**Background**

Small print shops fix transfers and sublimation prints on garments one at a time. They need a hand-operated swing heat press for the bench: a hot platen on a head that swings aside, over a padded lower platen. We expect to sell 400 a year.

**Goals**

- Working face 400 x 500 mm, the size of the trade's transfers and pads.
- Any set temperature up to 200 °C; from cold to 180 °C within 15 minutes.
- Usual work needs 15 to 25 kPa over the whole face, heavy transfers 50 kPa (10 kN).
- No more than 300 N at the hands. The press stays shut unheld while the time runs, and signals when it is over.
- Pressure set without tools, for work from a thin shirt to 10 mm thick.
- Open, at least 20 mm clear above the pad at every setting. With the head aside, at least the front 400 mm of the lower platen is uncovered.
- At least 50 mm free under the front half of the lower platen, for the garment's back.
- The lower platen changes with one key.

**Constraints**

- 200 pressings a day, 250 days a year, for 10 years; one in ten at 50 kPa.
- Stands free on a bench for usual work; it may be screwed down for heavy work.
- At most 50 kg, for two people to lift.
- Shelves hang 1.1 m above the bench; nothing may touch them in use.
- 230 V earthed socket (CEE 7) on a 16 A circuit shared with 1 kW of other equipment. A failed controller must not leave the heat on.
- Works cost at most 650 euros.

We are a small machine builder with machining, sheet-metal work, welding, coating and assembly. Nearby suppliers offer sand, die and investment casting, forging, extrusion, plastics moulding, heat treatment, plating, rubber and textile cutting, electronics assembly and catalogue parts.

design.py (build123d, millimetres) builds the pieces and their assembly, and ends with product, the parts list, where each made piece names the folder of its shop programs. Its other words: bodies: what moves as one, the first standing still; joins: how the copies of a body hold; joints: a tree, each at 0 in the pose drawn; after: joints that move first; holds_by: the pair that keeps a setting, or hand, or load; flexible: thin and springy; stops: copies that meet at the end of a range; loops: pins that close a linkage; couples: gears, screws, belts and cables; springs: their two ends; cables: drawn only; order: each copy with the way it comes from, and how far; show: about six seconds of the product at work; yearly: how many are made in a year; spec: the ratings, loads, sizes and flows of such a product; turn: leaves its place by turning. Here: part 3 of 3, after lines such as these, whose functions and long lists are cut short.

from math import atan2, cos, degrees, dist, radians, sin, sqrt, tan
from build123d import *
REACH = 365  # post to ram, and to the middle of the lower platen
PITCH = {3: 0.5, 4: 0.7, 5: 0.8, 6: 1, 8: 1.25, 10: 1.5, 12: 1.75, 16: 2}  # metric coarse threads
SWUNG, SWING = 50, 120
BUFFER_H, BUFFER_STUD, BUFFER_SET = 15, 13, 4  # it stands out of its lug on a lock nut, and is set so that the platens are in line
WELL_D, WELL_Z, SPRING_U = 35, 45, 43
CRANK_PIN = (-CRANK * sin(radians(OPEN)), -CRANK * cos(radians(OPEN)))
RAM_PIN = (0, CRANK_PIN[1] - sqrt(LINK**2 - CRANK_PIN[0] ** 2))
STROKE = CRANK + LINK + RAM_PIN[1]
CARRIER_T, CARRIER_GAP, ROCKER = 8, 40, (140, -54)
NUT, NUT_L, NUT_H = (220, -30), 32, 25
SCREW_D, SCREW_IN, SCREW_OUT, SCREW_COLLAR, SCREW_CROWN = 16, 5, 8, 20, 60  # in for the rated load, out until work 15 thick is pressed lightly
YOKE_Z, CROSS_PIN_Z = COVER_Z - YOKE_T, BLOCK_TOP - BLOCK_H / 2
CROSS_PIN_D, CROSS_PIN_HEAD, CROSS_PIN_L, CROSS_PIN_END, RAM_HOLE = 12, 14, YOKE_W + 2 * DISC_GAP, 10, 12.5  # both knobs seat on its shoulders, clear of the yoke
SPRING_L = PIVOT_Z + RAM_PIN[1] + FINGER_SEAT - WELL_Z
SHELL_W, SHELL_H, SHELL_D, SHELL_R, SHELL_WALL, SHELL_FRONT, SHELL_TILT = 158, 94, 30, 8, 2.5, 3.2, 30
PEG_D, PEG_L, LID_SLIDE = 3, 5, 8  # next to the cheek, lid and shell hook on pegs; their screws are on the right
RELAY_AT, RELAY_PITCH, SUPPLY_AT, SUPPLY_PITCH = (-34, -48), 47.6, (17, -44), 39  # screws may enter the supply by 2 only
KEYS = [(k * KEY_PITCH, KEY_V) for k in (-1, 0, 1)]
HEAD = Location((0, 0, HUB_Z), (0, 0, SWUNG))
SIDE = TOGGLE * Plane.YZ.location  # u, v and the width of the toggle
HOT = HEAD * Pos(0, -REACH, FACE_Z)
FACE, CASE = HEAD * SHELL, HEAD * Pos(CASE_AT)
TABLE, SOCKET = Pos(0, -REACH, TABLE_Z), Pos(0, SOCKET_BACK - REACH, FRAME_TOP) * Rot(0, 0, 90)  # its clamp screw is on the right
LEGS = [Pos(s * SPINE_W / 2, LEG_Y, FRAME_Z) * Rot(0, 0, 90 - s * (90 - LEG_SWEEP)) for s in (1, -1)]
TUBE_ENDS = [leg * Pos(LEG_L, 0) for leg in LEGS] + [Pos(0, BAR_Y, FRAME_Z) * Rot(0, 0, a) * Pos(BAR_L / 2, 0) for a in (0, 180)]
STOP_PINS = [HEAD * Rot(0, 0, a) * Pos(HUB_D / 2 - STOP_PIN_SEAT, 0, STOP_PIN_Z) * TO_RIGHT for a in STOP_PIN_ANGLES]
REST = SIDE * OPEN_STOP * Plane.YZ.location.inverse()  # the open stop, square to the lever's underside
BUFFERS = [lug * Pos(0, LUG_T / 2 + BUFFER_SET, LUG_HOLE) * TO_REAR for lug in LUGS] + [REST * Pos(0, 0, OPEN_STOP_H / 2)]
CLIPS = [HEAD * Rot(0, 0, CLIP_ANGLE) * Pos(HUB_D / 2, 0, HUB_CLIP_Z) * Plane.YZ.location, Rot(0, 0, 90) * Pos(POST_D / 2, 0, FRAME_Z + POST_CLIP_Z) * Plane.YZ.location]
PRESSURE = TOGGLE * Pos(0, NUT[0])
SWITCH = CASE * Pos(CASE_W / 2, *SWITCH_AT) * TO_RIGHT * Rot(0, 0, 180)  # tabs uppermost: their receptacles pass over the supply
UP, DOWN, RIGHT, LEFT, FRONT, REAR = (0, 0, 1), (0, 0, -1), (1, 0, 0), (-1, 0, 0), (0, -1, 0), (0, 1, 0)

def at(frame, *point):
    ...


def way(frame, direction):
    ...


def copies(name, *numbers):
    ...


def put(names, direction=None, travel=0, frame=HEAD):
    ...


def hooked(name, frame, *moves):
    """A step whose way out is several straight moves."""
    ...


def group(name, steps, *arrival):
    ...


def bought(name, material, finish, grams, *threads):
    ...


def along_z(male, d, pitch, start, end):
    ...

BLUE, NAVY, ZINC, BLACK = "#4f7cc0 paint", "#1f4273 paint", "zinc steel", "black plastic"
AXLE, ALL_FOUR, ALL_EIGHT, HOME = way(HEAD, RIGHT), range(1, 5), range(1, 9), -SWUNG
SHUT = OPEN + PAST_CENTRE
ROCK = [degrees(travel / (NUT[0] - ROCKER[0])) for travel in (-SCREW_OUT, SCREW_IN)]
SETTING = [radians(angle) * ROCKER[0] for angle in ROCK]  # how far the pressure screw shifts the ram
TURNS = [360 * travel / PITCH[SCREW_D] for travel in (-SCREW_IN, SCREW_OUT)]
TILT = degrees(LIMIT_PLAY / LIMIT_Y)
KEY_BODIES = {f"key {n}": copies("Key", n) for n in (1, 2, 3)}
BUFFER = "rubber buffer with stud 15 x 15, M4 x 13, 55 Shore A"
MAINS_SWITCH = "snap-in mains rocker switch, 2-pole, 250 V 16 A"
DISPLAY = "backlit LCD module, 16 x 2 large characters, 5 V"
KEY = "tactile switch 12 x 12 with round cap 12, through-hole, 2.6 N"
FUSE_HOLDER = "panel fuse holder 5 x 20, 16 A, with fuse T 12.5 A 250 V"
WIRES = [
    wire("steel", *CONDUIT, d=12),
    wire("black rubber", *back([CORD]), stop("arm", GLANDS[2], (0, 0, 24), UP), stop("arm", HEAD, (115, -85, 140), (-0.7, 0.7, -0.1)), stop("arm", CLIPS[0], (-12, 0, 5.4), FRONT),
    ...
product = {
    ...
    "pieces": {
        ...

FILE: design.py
        "Stop pin": bought("hardened dowel pin ISO 8734 10 m6 x 60", "hardened steel, 60 HRC", "ground steel", 37),
        "Limit pin": bought("hardened dowel pin ISO 8734 6 m6 x 16", "hardened steel, 60 HRC", "ground steel", 3.5),
        "Buffer": bought(BUFFER, "rubber", "black rubber", 2.4),
        "Buffer stud": bought(BUFFER, ZINC, ZINC, 2.6, along_z(True, 4, 0.7, 0, -BUFFER_STUD)),

        "Cord clip": bought("nylon loop clamp for a cord of 8.4, 10 wide, one M4 screw", "pa6", BLACK, 0.8),

        "Disc spring": bought("disc spring DIN 2093 C, 25 x 12.2 x 0.7, 600 N", "spring steel 51CrV4", "blackened steel", 2) | {"flexible": True},
        "Box peg": bought("grooved pin 3 x 5, round head, steel, ISO 8746", "mild steel", ZINC, 0.45),
        "Screw pin": bought("spring pin ISO 8752 3 x 28", "spring steel", "blackened steel", 1),
        "Bar pin": bought("spring pin ISO 8752 4 x 24", "spring steel", "blackened steel", 1.5),
        "Circlip": bought("shaft circlip DIN 471 16 x 1, groove 15.2 x 1.1", "spring steel", "blackened steel", 1) | {"flexible": True},
        "Link circlip": bought("shaft circlip DIN 471 10 x 1, groove 9.6 x 1.1", "spring steel", "blackened steel", 0.4) | {"flexible": True},
        "Striker knob": bought("star knob 25, M5x10 stud, DIN 6336", "pa6, glass-filled, steel stud", BLACK, 8, along_z(True, 5, 0.8, 0, -10)),
        "Swing handle": bought("tapered handle 24 x 80, M8 stud", "bakelite", BLACK, 55, along_z(True, 8, 1.25, 0, -16)),
        "Pressure knob": bought("mushroom knob 50, steel bush 12", "bakelite", BLACK, 90),
        "Flat knob": bought("flat knob 30, M8 bush", "bakelite", BLACK, 14, along_z(False, 8, 1.25, 0, CROSS_PIN_END + 1)),
        "Release knob": bought("mushroom knob 32, M8 steel bush", "bakelite", BLACK, 28, along_z(False, 8, 1.25, 0, 14)),
        "Grip": bought("ribbed handle grip for bar 16, 95 long", "rubber", "black rubber", 32),
        "Cheek spacer": bought("aluminium distance sleeve 5.3 x 16 x 15", "aluminium", "aluminium", 7),
        "Yoke spacer": bought("mica laminate insulating washer 6.4 x 16 x 5, 500 C", "mica laminate", "grey ceramic", 2),
        "Cover spacer": bought("ceramic distance sleeve 4.3 x 8 x 10", "steatite ceramic", "white ceramic", 1),
        "Timer switch": bought("reed proximity switch 23 x 8, normally open, adhesive, two-core lead", "ABS", BLACK, 4),
        "Element": bought("tubular heating element 230 V 2200 W, 8 mm, serpentine, for casting in, with hanger pins and 6.3 tabs", "stainless steel", "stainless steel", 870),
        "Sensor": bought("thermocouple type K, M6 screw, 600 C, sheathed two-core lead", "stainless steel", "stainless steel", 8, along_z(True, 6, 1, 0, -7)),
        "Cut-out": bought("ceramic thermal cut-out 250 C, opens when hot, manual reset, 16 A 250 V", "steatite ceramic", "white ceramic", 8),  # the controller stops at 220 C
        "Earth terminal": bought("bare nickel crimp ring terminal M4, 450 C", "nickel", "nickel", 0.8),
        "Cover earth stud": bought("flanged weld stud M4, 10 long, ISO 13918", "mild steel", "copper", 1, along_z(True, 4, 0.7, 0.8, 10)),
        "Cord gland": bought("brass cable gland M20 x 1.5 with cord clamp", "brass", "nickel-plated", 47, along_z(True, 20, 1.5, 0, -7)),
        "Conduit fitting": bought("brass gland M20 x 1.5 for flexible steel conduit 12", "brass", "nickel-plated", 26, along_z(True, 20, 1.5, 0, -7)),
        "Gland nut": bought("brass locknut M20 x 1.5", "brass", "nickel-plated", 4, along_z(False, 20, 1.5, 0, 3)),
        "Relay": bought("panel solid-state relay 230 V 25 A, DC control", "white plastic, potted", "white plastic", 103),

        "Power supply": bought("cased power supply 230 V to 5 V, 15 W", "aluminium", "aluminium", 130,
                               *[(False, 3, 0.5, [0, s * SUPPLY_PITCH / 2, 0], [0, s * SUPPLY_PITCH / 2, 2]) for s in (-1, 1)]),
        "Mains switch": bought(MAINS_SWITCH, "pa66", BLACK, 11),
        "Mains rocker": bought(MAINS_SWITCH, "pa66", BLACK, 4),
        "Fuse holder": bought(FUSE_HOLDER, "bakelite", BLACK, 9, along_z(True, 12, 1, 0, -12)),
        "Fuse nut": bought("panel nut M12 x 1", "pa66", BLACK, 1, along_z(False, 12, 1, 0, 3)),
        "Lead gland": bought("nylon cable gland M12 x 1.5 with cord clamp", "pa6", BLACK, 4, along_z(True, 12, 1.5, 0, -7)),
        "Lead nut": bought("nylon locknut M12 x 1.5", "pa6", BLACK, 1, along_z(False, 12, 1.5, 0, 3)),
        "Display": bought(DISPLAY, "glass-filled epoxy board", "black", 29),
        "Screen": bought(DISPLAY, "glass and acrylic light guide", "blue, lit", 31),
        "Key switch": bought(KEY, "pa6", BLACK, 1),
        "Key": bought(KEY, "pom", "#e8b030 plastic", 1),
        "Buzzer": bought("piezo buzzer 12 x 6.5, 4 kHz, 5 V, through-hole", "pa66", BLACK, 1),
        "Mains plug": bought("moulded earthed mains plug CEE 7/7 16 A on a rubber cord H05RR-F 3 x 1.5 mm2", "pvc", BLACK, 264),
        **{name: {"bought": size, "finish": ZINC} for name, size in {  # cap, striker, cheek, set and bracket screws go in with threadlocker
            "Clamp screw": "ISO4762 M10x20", "Cap screw": "ISO4762 M12x35", "Plate screw": "ISO10642 M5x16", "Handle nut": "ISO7040 M8", "Striker screw": "ISO7380 M5x12",
            "Magnet": "MAGNET 10x10", "Cheek screw": "ISO7380 M5x25", "Set screw": "ISO4026 M6x16", "Bracket bolt": "ISO4762 M6x16", "Case screw": "ISO4762 M4x6",
            "Relay screw": "ISO4762 M4x10", "Supply screw": "ISO4762 M3x4", "Box screw": "ISO7045 M3x8", "Box nut": "CLINCH M3", "Lid earth stud": "STUD M4x8",
            "Case earth stud": "STUD M4x16", "Board screw": "TAPPING 2.9x8", "Buffer nut": "ISO4035 M4", "Clip screw": "ISO4762 M4x8"}.items()},
        **{name: {"bought": size, "material": "stainless steel", "finish": "stainless steel"} for name, size in {
            "Cut-out screw": "ISO4762 M3x6", "Earth screw": "ISO4762 M4x10", "Earth washer": "DIN137 M4", "Earth nut": "ISO4032 M4",
            "Yoke bolt": "ISO4762 M6x25", "Yoke washer": "DIN137 M6", "Cover stud": "ROD M4x25", "Dome nut": "DIN1587 M4"}.items()},
    },
    "bodies": {
        "frame": copies("Spine"),
        "arm": [f"{n}-1" for n in ("Arm", "Guide bush", "Anvil", "Handle plate", "Swing handle", "Handle nut", "Return spring", "Box bracket", "Case", "Relay", "Power supply",
                                   "Mains switch", "Fuse holder", "Fuse nut", "Lead gland", "Lead nut", "Lid", "Lid earth stud", "Case earth stud", "Front shell", "Front panel", "Window",
                                   "Display", "Screen", "Board", "Buzzer", "Cord gland", "Cord clip", "Clip screw")]
        + copies("Hub bush", 1, 2) + copies("Stop pin", 1, 2) + copies("Plate screw", 1, 2, 3) + copies("Pivot pin", 2) + copies("Circlip", 3, 4) + copies("Conduit fitting", 2)
        + copies("Gland nut", 2, 3) + copies("Bracket bolt", 1, 2) + copies("Case screw", 1, 2) + copies("Relay screw", 1, 2) + copies("Supply screw", 1, 2)
        + copies("Earth terminal", 2, 3, 6, 7, 8) + copies("Earth washer", 2, 3, 5) + copies("Earth nut", 1, 2, 4) + copies("Thrust washer", 2)
        + copies("Box screw", *ALL_FOUR) + copies("Box nut", *ALL_FOUR) + copies("Box peg", *ALL_FOUR) + copies("Board screw", *ALL_EIGHT) + copies("Key switch", 1, 2, 3),
        "carrier": [f"{n}-1" for n in ("Nut block", "Open stop", "Pivot pin", "Left cheek", "Right cheek", "Timer switch")] + copies("Carrier plate", 1, 2)
        + copies("Shut stop", 1, 2) + copies("Circlip", 1, 2) + copies("Cheek spacer", *ALL_FOUR) + copies("Cheek screw", *ALL_FOUR) + ["Buffer-3", "Buffer stud-3"],
        "screw": ["Pressure screw-1", "Pressure knob-1"] + copies("Screw pin", 1, 2),
        "lever": [f"{n}-1" for n in ("Lever", "Lever bush", "Link bush", "Cross bar", "Bar pin", "Striker", "Striker knob", "Magnet pin", "Magnet")] + copies("Grip", 1, 2) + copies("Striker screw", 1, 2),
        "links": copies("Link", 1, 2) + copies("Link pin", 1, 2) + copies("Link circlip", *ALL_FOUR),
        "ram": [f"{n}-1" for n in ("Ram", "Spring finger", "Cross block", "Set screw", "Limit pin", "Cross pin", "Flat knob", "Release knob", "Disc spring")] + copies("Link bush", 2),
        "platen": [f"{n}-1" for n in ("Platen yoke", "Heated platen", "Element", "Sensor", "Cut-out", "Earth screw", "Insulation", "Cover", "Cover earth stud", "Conduit fitting", "Gland nut")]
        + copies("Cut-out screw", 1, 2) + copies("Earth terminal", 1, 4, 5) + copies("Earth washer", 1, 4) + copies("Earth nut", 3, 5)
        + [f"{name}-{n}" for name in ("Yoke spacer", "Yoke washer", "Yoke bolt", "Cover spacer", "Cover stud", "Dome nut") for n in ALL_FOUR],
        "rocker": copies("Mains rocker"),
        **KEY_BODIES,
    },
    "joins": [
        *[[f"{n}-1", "Spine-1", "weld"] for n in ("Front bar", "Right leg", "Left leg", "Post", "Socket")],  # MIG
        ["Post plug-1", "Post-1", "weld"], ["Stop plate-1", "Post-1", "weld"], *[[lug, "Stop plate-1", "weld"] for lug in copies("Stop lug", 1, 2)],
        *[[gusset, part, "weld"] for gusset in copies("Gusset", 1, 2) for part in ("Spine-1", "Post-1")],  # on both sides; the toes are ground
        *[[part, f"Carrier plate-{n}", "weld"] for n in (1, 2) for part in ("Nut block-1", f"Shut stop-{n}", "Open stop-1")],  # TIG, from outside
        ["Cover earth stud-1", "Cover-1", "weld"],  # capacitor discharge
        *[[f"{part}-{n}", f"{bar}-1", how] for n, bar in enumerate(("Right leg", "Left leg", "Front bar", "Front bar"), 1) for part, how in (("Tube plug", "press"), ("Rivet nut", "crimp"))],  # a rivet nut is upset behind the wall
        ["Spine plug-1", "Spine-1", "press"], ["Spigot-1", "Lower platen-1", "press"], ["Pad-1", "Lower platen-1", "glue"],
        ["Cloth-1", "Lower platen-1", "glue"],
        *[[part, "Arm-1", "press"] for part in ["Guide bush-1", "Anvil-1"] + copies("Hub bush", 1, 2) + copies("Stop pin", 1, 2)],
        *[[f"Circlip-{n}", f"Pivot pin-{(n + 1) // 2}", "snap"] for n in ALL_FOUR], *[[f"Link circlip-{n}", f"Link pin-{(n + 1) // 2}", "snap"] for n in ALL_FOUR],
        *[[pin, link, "press"] for pin in copies("Link pin", 1, 2) for link in copies("Link", 1, 2)], ["Limit pin-1", "Cross block-1", "press"],
        *[[part, "Lever-1", "press"] for part in ("Lever bush-1", "Link bush-1", "Bar pin-1")],
        *[[grip, "Cross bar-1", "press"] for grip in copies("Grip", 1, 2)],
        *[[pin, "Pressure screw-1", "press"] for pin in copies("Screw pin", 1, 2)], ["Link bush-2", "Ram-1", "press"], ["Link bush-2", "Spring finger-1", "press"],
        ["Magnet-1", "Magnet pin-1", "glue"], ["Timer switch-1", "Left cheek-1", "glue"],
        ["Heated platen-1", "Element-1", "overmould"],  # cast round it
        ["Mains switch-1", "Case-1", "snap"], ["Front panel-1", "Front shell-1", "glue"], ["Window-1", "Front panel-1", "glue"],
        *[[part, "Case-1", "press"] for part in copies("Box nut", *ALL_FOUR) + copies("Box peg", *ALL_FOUR) + ["Case earth stud-1"]], ["Lid earth stud-1", "Lid-1", "press"],
        *[[key, "Board-1", "solder"] for key in copies("Key switch", 1, 2, 3)], ["Buzzer-1", "Board-1", "solder"],
    ],
    "joints": [
        {"name": "swing", "type": "hinge", "on": "frame", "moves": "arm", "at": at(HEAD, 0, 0, 0), "axis": UP, "range": [HOME, HOME + SWING]},  # the bushes' friction holds it
        {"name": "rock", "type": "hinge", "on": "arm", "moves": "carrier", "at": at(SIDE, *ROCKER), "axis": AXLE, "range": ROCK},
        {"name": "pressure", "type": "screw", "on": "carrier", "moves": "screw", "at": at(PRESSURE, 0, 0, NUT[1]), "axis": UP, "pitch": PITCH[SCREW_D],
         "range": TURNS, "after": {"lever": 0}},
        {"name": "lever", "type": "hinge", "on": "carrier", "moves": "lever", "at": at(SIDE, 0, 0), "axis": AXLE, "range": [0, SHUT], "after": {"swing": HOME}},
        {"name": "links", "type": "hinge", "on": "lever", "moves": "links", "at": at(SIDE, *CRANK_PIN), "axis": AXLE},
        {"name": "ram", "type": "slide", "on": "arm", "moves": "ram", "at": at(SIDE, *RAM_PIN), "axis": DOWN, "range": [SETTING[0], STROKE + SETTING[1]]},
        {"name": "level", "type": "hinge", "on": "ram", "moves": "platen", "at": at(HOT, 0, 0, CROSS_PIN_Z), "axis": AXLE, "range": [-TILT, TILT],
         "holds_by": ["Disc spring-1", "Platen yoke-1"]},  # the platen settles flat on the work, and stays so
        {"name": "mains", "type": "hinge", "on": "arm", "moves": "rocker", "at": at(SWITCH, 0, 0, 1.1), "axis": way(SWITCH, REAR), "range": [0, 16]},
        *[{"name": body, "type": "slide", "on": "arm", "moves": body, "at": at(FACE, *p), "axis": way(FACE, DOWN), "range": [0, 0.3]} for body, p in zip(KEY_BODIES, KEYS)],
    ],
    "loops": [{"between": ["links", "ram"], "at": at(SIDE, *RAM_PIN), "axis": AXLE}],
    "couples": [{"follows": "rock", "drive": "pressure", "ratio": -degrees(PITCH[SCREW_D] / 360 / (NUT[0] - ROCKER[0])), "between": ["Nut block-1", "Pressure screw-1"]}],
    "stops": [
        {"joint": "swing", "at": HOME, "between": ["Stop pin-1", "Buffer-1"]},
        {"joint": "swing", "at": HOME + SWING, "between": ["Stop pin-2", "Buffer-2"]},
        {"joint": "lever", "at": 0, "between": ["Lever-1", "Buffer-3"]},
        {"joint": "lever", "at": SHUT, "between": ["Link-1", "Shut stop-1"]},
        {"joint": "pressure", "at": TURNS[0], "between": ["Pressure screw-1", "Nut block-1"]},
        {"joint": "pressure", "at": TURNS[1], "between": ["Screw pin-2", "Nut block-1"]},
        *[{"joint": "level", "at": angle, "between": ["Platen yoke-1", "Limit pin-1"]} for angle in (-TILT, TILT)],
    ],
    "springs": [{"copy": "Return spring-1", "from": ["arm", at(HEAD, 0, SPRING_U - REACH, WELL_Z)], "to": ["ram", at(HEAD, 0, SPRING_U - REACH, WELL_Z + SPRING_L)]}],
    "cables": WIRES,
    "order": [
        put("Spine"), put("Front bar", FRONT, 20, TABLE), put("Right leg", RIGHT, 20, LEGS[0]), put("Left leg", RIGHT, 20, LEGS[1]), put("Socket", UP, 50),
        *group("post", [put("Post"), put("Post plug", UP, 30), *group("stops", [put("Stop plate"), put(copies("Stop lug", 1, 2), UP, 10)], UP, 170)], UP, 50),
        put(copies("Gusset", 1, 2), UP, 20),
        *[put(f"Tube plug-{n}", RIGHT, 20, end) for n, end in enumerate(TUBE_ENDS, 1)], put("Spine plug", REAR, 20, TABLE),
        put(copies("Rivet nut", *ALL_FOUR), DOWN, 20), put(copies("Foot stud", *ALL_FOUR) + copies("Foot pad", *ALL_FOUR), DOWN, 35),
        *[step for n in (1, 2) for step in group(f"buffer {n}", [put([f"Buffer-{n}", f"Buffer stud-{n}"]), put(f"Buffer nut-{n}", DOWN, 15, BUFFERS[n - 1])], UP, 15, BUFFERS[n - 1])],
        *group("table", [put("Lower platen"), put("Spigot", DOWN, 45), put("Pad", UP, 20), put("Cloth", UP, 70)], UP, 60),
        put("Clamp screw", RIGHT, 25, TABLE), put("Thrust washer", UP, 160),
        *group("arm", [put("Arm"), put("Hub bush-1", DOWN, 45), put("Hub bush-2", UP, 45), put("Guide bush", DOWN, 50), put("Anvil", UP, 20),
                       *[put(f"Stop pin-{n}", UP, 25, place) for n, place in enumerate(STOP_PINS, 1)], put("Handle plate", DOWN, 10),
                       put(copies("Plate screw", 1, 2, 3), DOWN, 20), put("Swing handle", UP, 20), put("Handle nut", DOWN, 15)], UP, 160),
        put("Thrust washer-2", UP, 30), put("Cap", UP, 30), put("Cap screw", UP, 55), put("Return spring", UP, 70),
        *group("carrier", [put("Nut block"), *group("right plate", [put("Carrier plate-1"), put("Shut stop-1", LEFT, 15)], RIGHT, 15), put("Open stop", LEFT, 15),
                           *group("left plate", [put("Carrier plate-2"), put("Shut stop-2", RIGHT, 15)], LEFT, 15), put(["Buffer-3", "Buffer stud-3"], UP, 15, REST)], UP, 60),
        put("Pivot pin-2", LEFT, 65), put("Circlip-3", RIGHT, 10), put("Circlip-4", LEFT, 10),
        *group("screw", [put("Pressure screw"), put("Pressure knob", UP, 30), put("Screw pin", FRONT, 35)], UP, 95), put("Screw pin-2", REAR, 35),
        *group("toggle", [put("Lever"), put("Lever bush", LEFT, 25), put("Link bush", LEFT, 25), put("Cross bar", LEFT, 110), put("Bar pin", UP, 30),
                          put("Grip-1", RIGHT, 95), put("Grip-2", LEFT, 95), put("Striker", FRONT, 10), put(copies("Striker screw", 1, 2), FRONT, 15),
                          *group("link", [put("Link-1"), put(copies("Link pin", 1, 2), LEFT, 15), put(copies("Link circlip", 1, 3), RIGHT, 10)], RIGHT, 35),
                          *group("ram", [put("Ram"), put("Spring finger", UP, 30), put("Link bush-2", LEFT, 25)], LEFT, 40),
                          put("Link-2", LEFT, 10), put(copies("Link circlip", 2, 4), LEFT, 10)], UP, 220),
        put("Pivot pin-1", LEFT, 65), put("Circlip-1", RIGHT, 10), put("Circlip-2", LEFT, 10),  # with the caging rod over the spring finger; pins and screw are greased
        put(copies("Cheek spacer", 1, 2), RIGHT, 10), put("Right cheek", RIGHT, 20), put(copies("Cheek screw", 1, 2), RIGHT, 30),
        put(copies("Cheek spacer", 3, 4), LEFT, 10), *group("cheek", [put("Left cheek"), put("Timer switch", RIGHT, 20)], LEFT, 40), put(copies("Cheek screw", 3, 4), LEFT, 30),
        *group("magnet", [put("Magnet pin"), put("Magnet", DOWN, 15)], DOWN, 20), put("Striker knob", LEFT, 15),
        *group("block", [put("Cross block"), put("Limit pin", RIGHT, 15)], DOWN, 35), put("Set screw", REAR, 25),
        *group("platen", [put("Element"), put("Heated platen", DOWN, 40),  # they leave the die as one
                          put("Sensor", UP, 25), put("Cut-out", UP, 25), put(copies("Cut-out screw", 1, 2), UP, 25),
                          *[put(part, UP, 25) for part in ("Earth terminal", "Earth terminal-5", "Earth washer", "Earth screw")],
                          put(copies("Cover stud", *ALL_FOUR), UP, 15), put(copies("Cover spacer", *ALL_FOUR), UP, 20),
                          put("Insulation", UP, 20), put(copies("Yoke spacer", *ALL_FOUR), UP, 15), put("Platen yoke", UP, 10),
                          *group("cover", [put("Cover"), *[put(part, DOWN, 12) for part in ("Cover earth stud", "Earth nut-5", "Earth terminal-4", "Earth washer-4", "Earth nut-3")],
                                           put("Conduit fitting", UP, 10), put("Gland nut", DOWN, 10)], UP, 90),
                          put(copies("Yoke washer", *ALL_FOUR), UP, 10), put(copies("Yoke bolt", *ALL_FOUR), UP, 25), put(copies("Dome nut", *ALL_FOUR), UP, 10)], FRONT, 100),
        *group("cross pin", [put("Cross pin"), put("Flat knob", LEFT, 15)], LEFT, 140), put("Disc spring", RIGHT, 15), put("Release knob", RIGHT, 15),
        *group("box", [put("Case"), put(copies("Box nut", *ALL_FOUR), LEFT, 10), put(copies("Box peg", *ALL_FOUR), RIGHT, 10), put("Case earth stud", DOWN, 20),
                       put("Box bracket", DOWN, 10), put(copies("Case screw", 1, 2), UP, 15), put("Relay", UP, 90), put(copies("Relay screw", 1, 2), UP, 30),  # the relay is bedded in paste
                       put("Conduit fitting-2", DOWN, 10), put("Gland nut-2", UP, 10), put("Cord gland", REAR, 10), put("Gland nut-3", FRONT, 10),
                       put("Power supply", UP, 90), put(copies("Supply screw", 1, 2), DOWN, 10),
                       *[put(part, UP, 20) for part in ("Earth terminal-2", "Earth washer-2", "Earth nut")],
                       put("Fuse holder", REAR, 40), put("Fuse nut", FRONT, 35), put("Lead gland", REAR, 10), put("Lead nut", FRONT, 10), put(["Mains switch", "Mains rocker"], RIGHT, 30)], RIGHT, 30),
        put(copies("Bracket bolt", 1, 2), RIGHT, 20),  # the box is wired and closed on the machine
        *[put(part, UP, 15) for part in copies("Earth terminal", 6, 7, 8) + ["Earth washer-5", "Earth nut-4"]],
        {"group": "front", "steps": [put("Front shell"), put(["Display", "Screen"], DOWN, 25, FACE),
                                     *group("board", [put("Board"), put(copies("Key switch", 1, 2, 3) + copies("Key", 1, 2, 3) + copies("Buzzer"), UP, 10, FACE)], DOWN, 35, FACE),
                                     put(copies("Board screw", *ALL_EIGHT), DOWN, 25, FACE), put("Front panel", UP, 10, FACE), put("Window", UP, 10, FACE)]},
        hooked("@front", FACE, (-3, 0, 0), (0, 0, 30)) | {"turn": {"at": at(FACE, SHELL_WALL - SHELL_W / 2, 0, -SHELL_D), "axis": way(FACE, FRONT), "angle": 5}},
        {"group": "lid", "steps": [put("Lid"), put("Lid earth stud", UP, 12), *[put(part, DOWN, 12) for part in ("Earth terminal-3", "Earth washer-3", "Earth nut-2")]]},
        hooked("@lid", CASE, (0, LID_SLIDE, 0), (0, 0, 30)), put(copies("Box screw", *ALL_FOUR), RIGHT, 12),
        *[put(f"{part}-{n}", UP, 12, place) for n, place in enumerate(CLIPS, 1) for part in ("Cord clip", "Clip screw")], put("Mains plug", UP, 10),
    ],
    "show": [
        {"move": {"mains": 16}, "light": True, "seconds": 0.4},
        {"move": {"swing": HOME}, "seconds": 1.2},
        {"move": {"lever": SHUT}, "seconds": 1.4},
        {"light": True, "seconds": 0.6},
        {"move": {"lever": 0}, "seconds": 1.2},
        {"move": {"swing": HOME + SWING}, "seconds": 1.6},
    ],
    "spec": {
        "volts": 230, "watts": 2200, "hot": {"Element-1": 305},
        # The shut platens press the rated load on each other, and it opens the frame
        "loads": [{"on": "Lower platen-1", "newtons": 11800, "way": DOWN}, {"on": "Heated platen-1", "newtons": 11800, "way": UP}, {"joint": "lever", "newtons": 300}],
        "work": [{"drive": "lever", "by": "arm", "out": "ram", "travel": STROKE, "newtons": 11800}],  # it builds up over the last 7 mm, with 235 N at the grips
    },
}
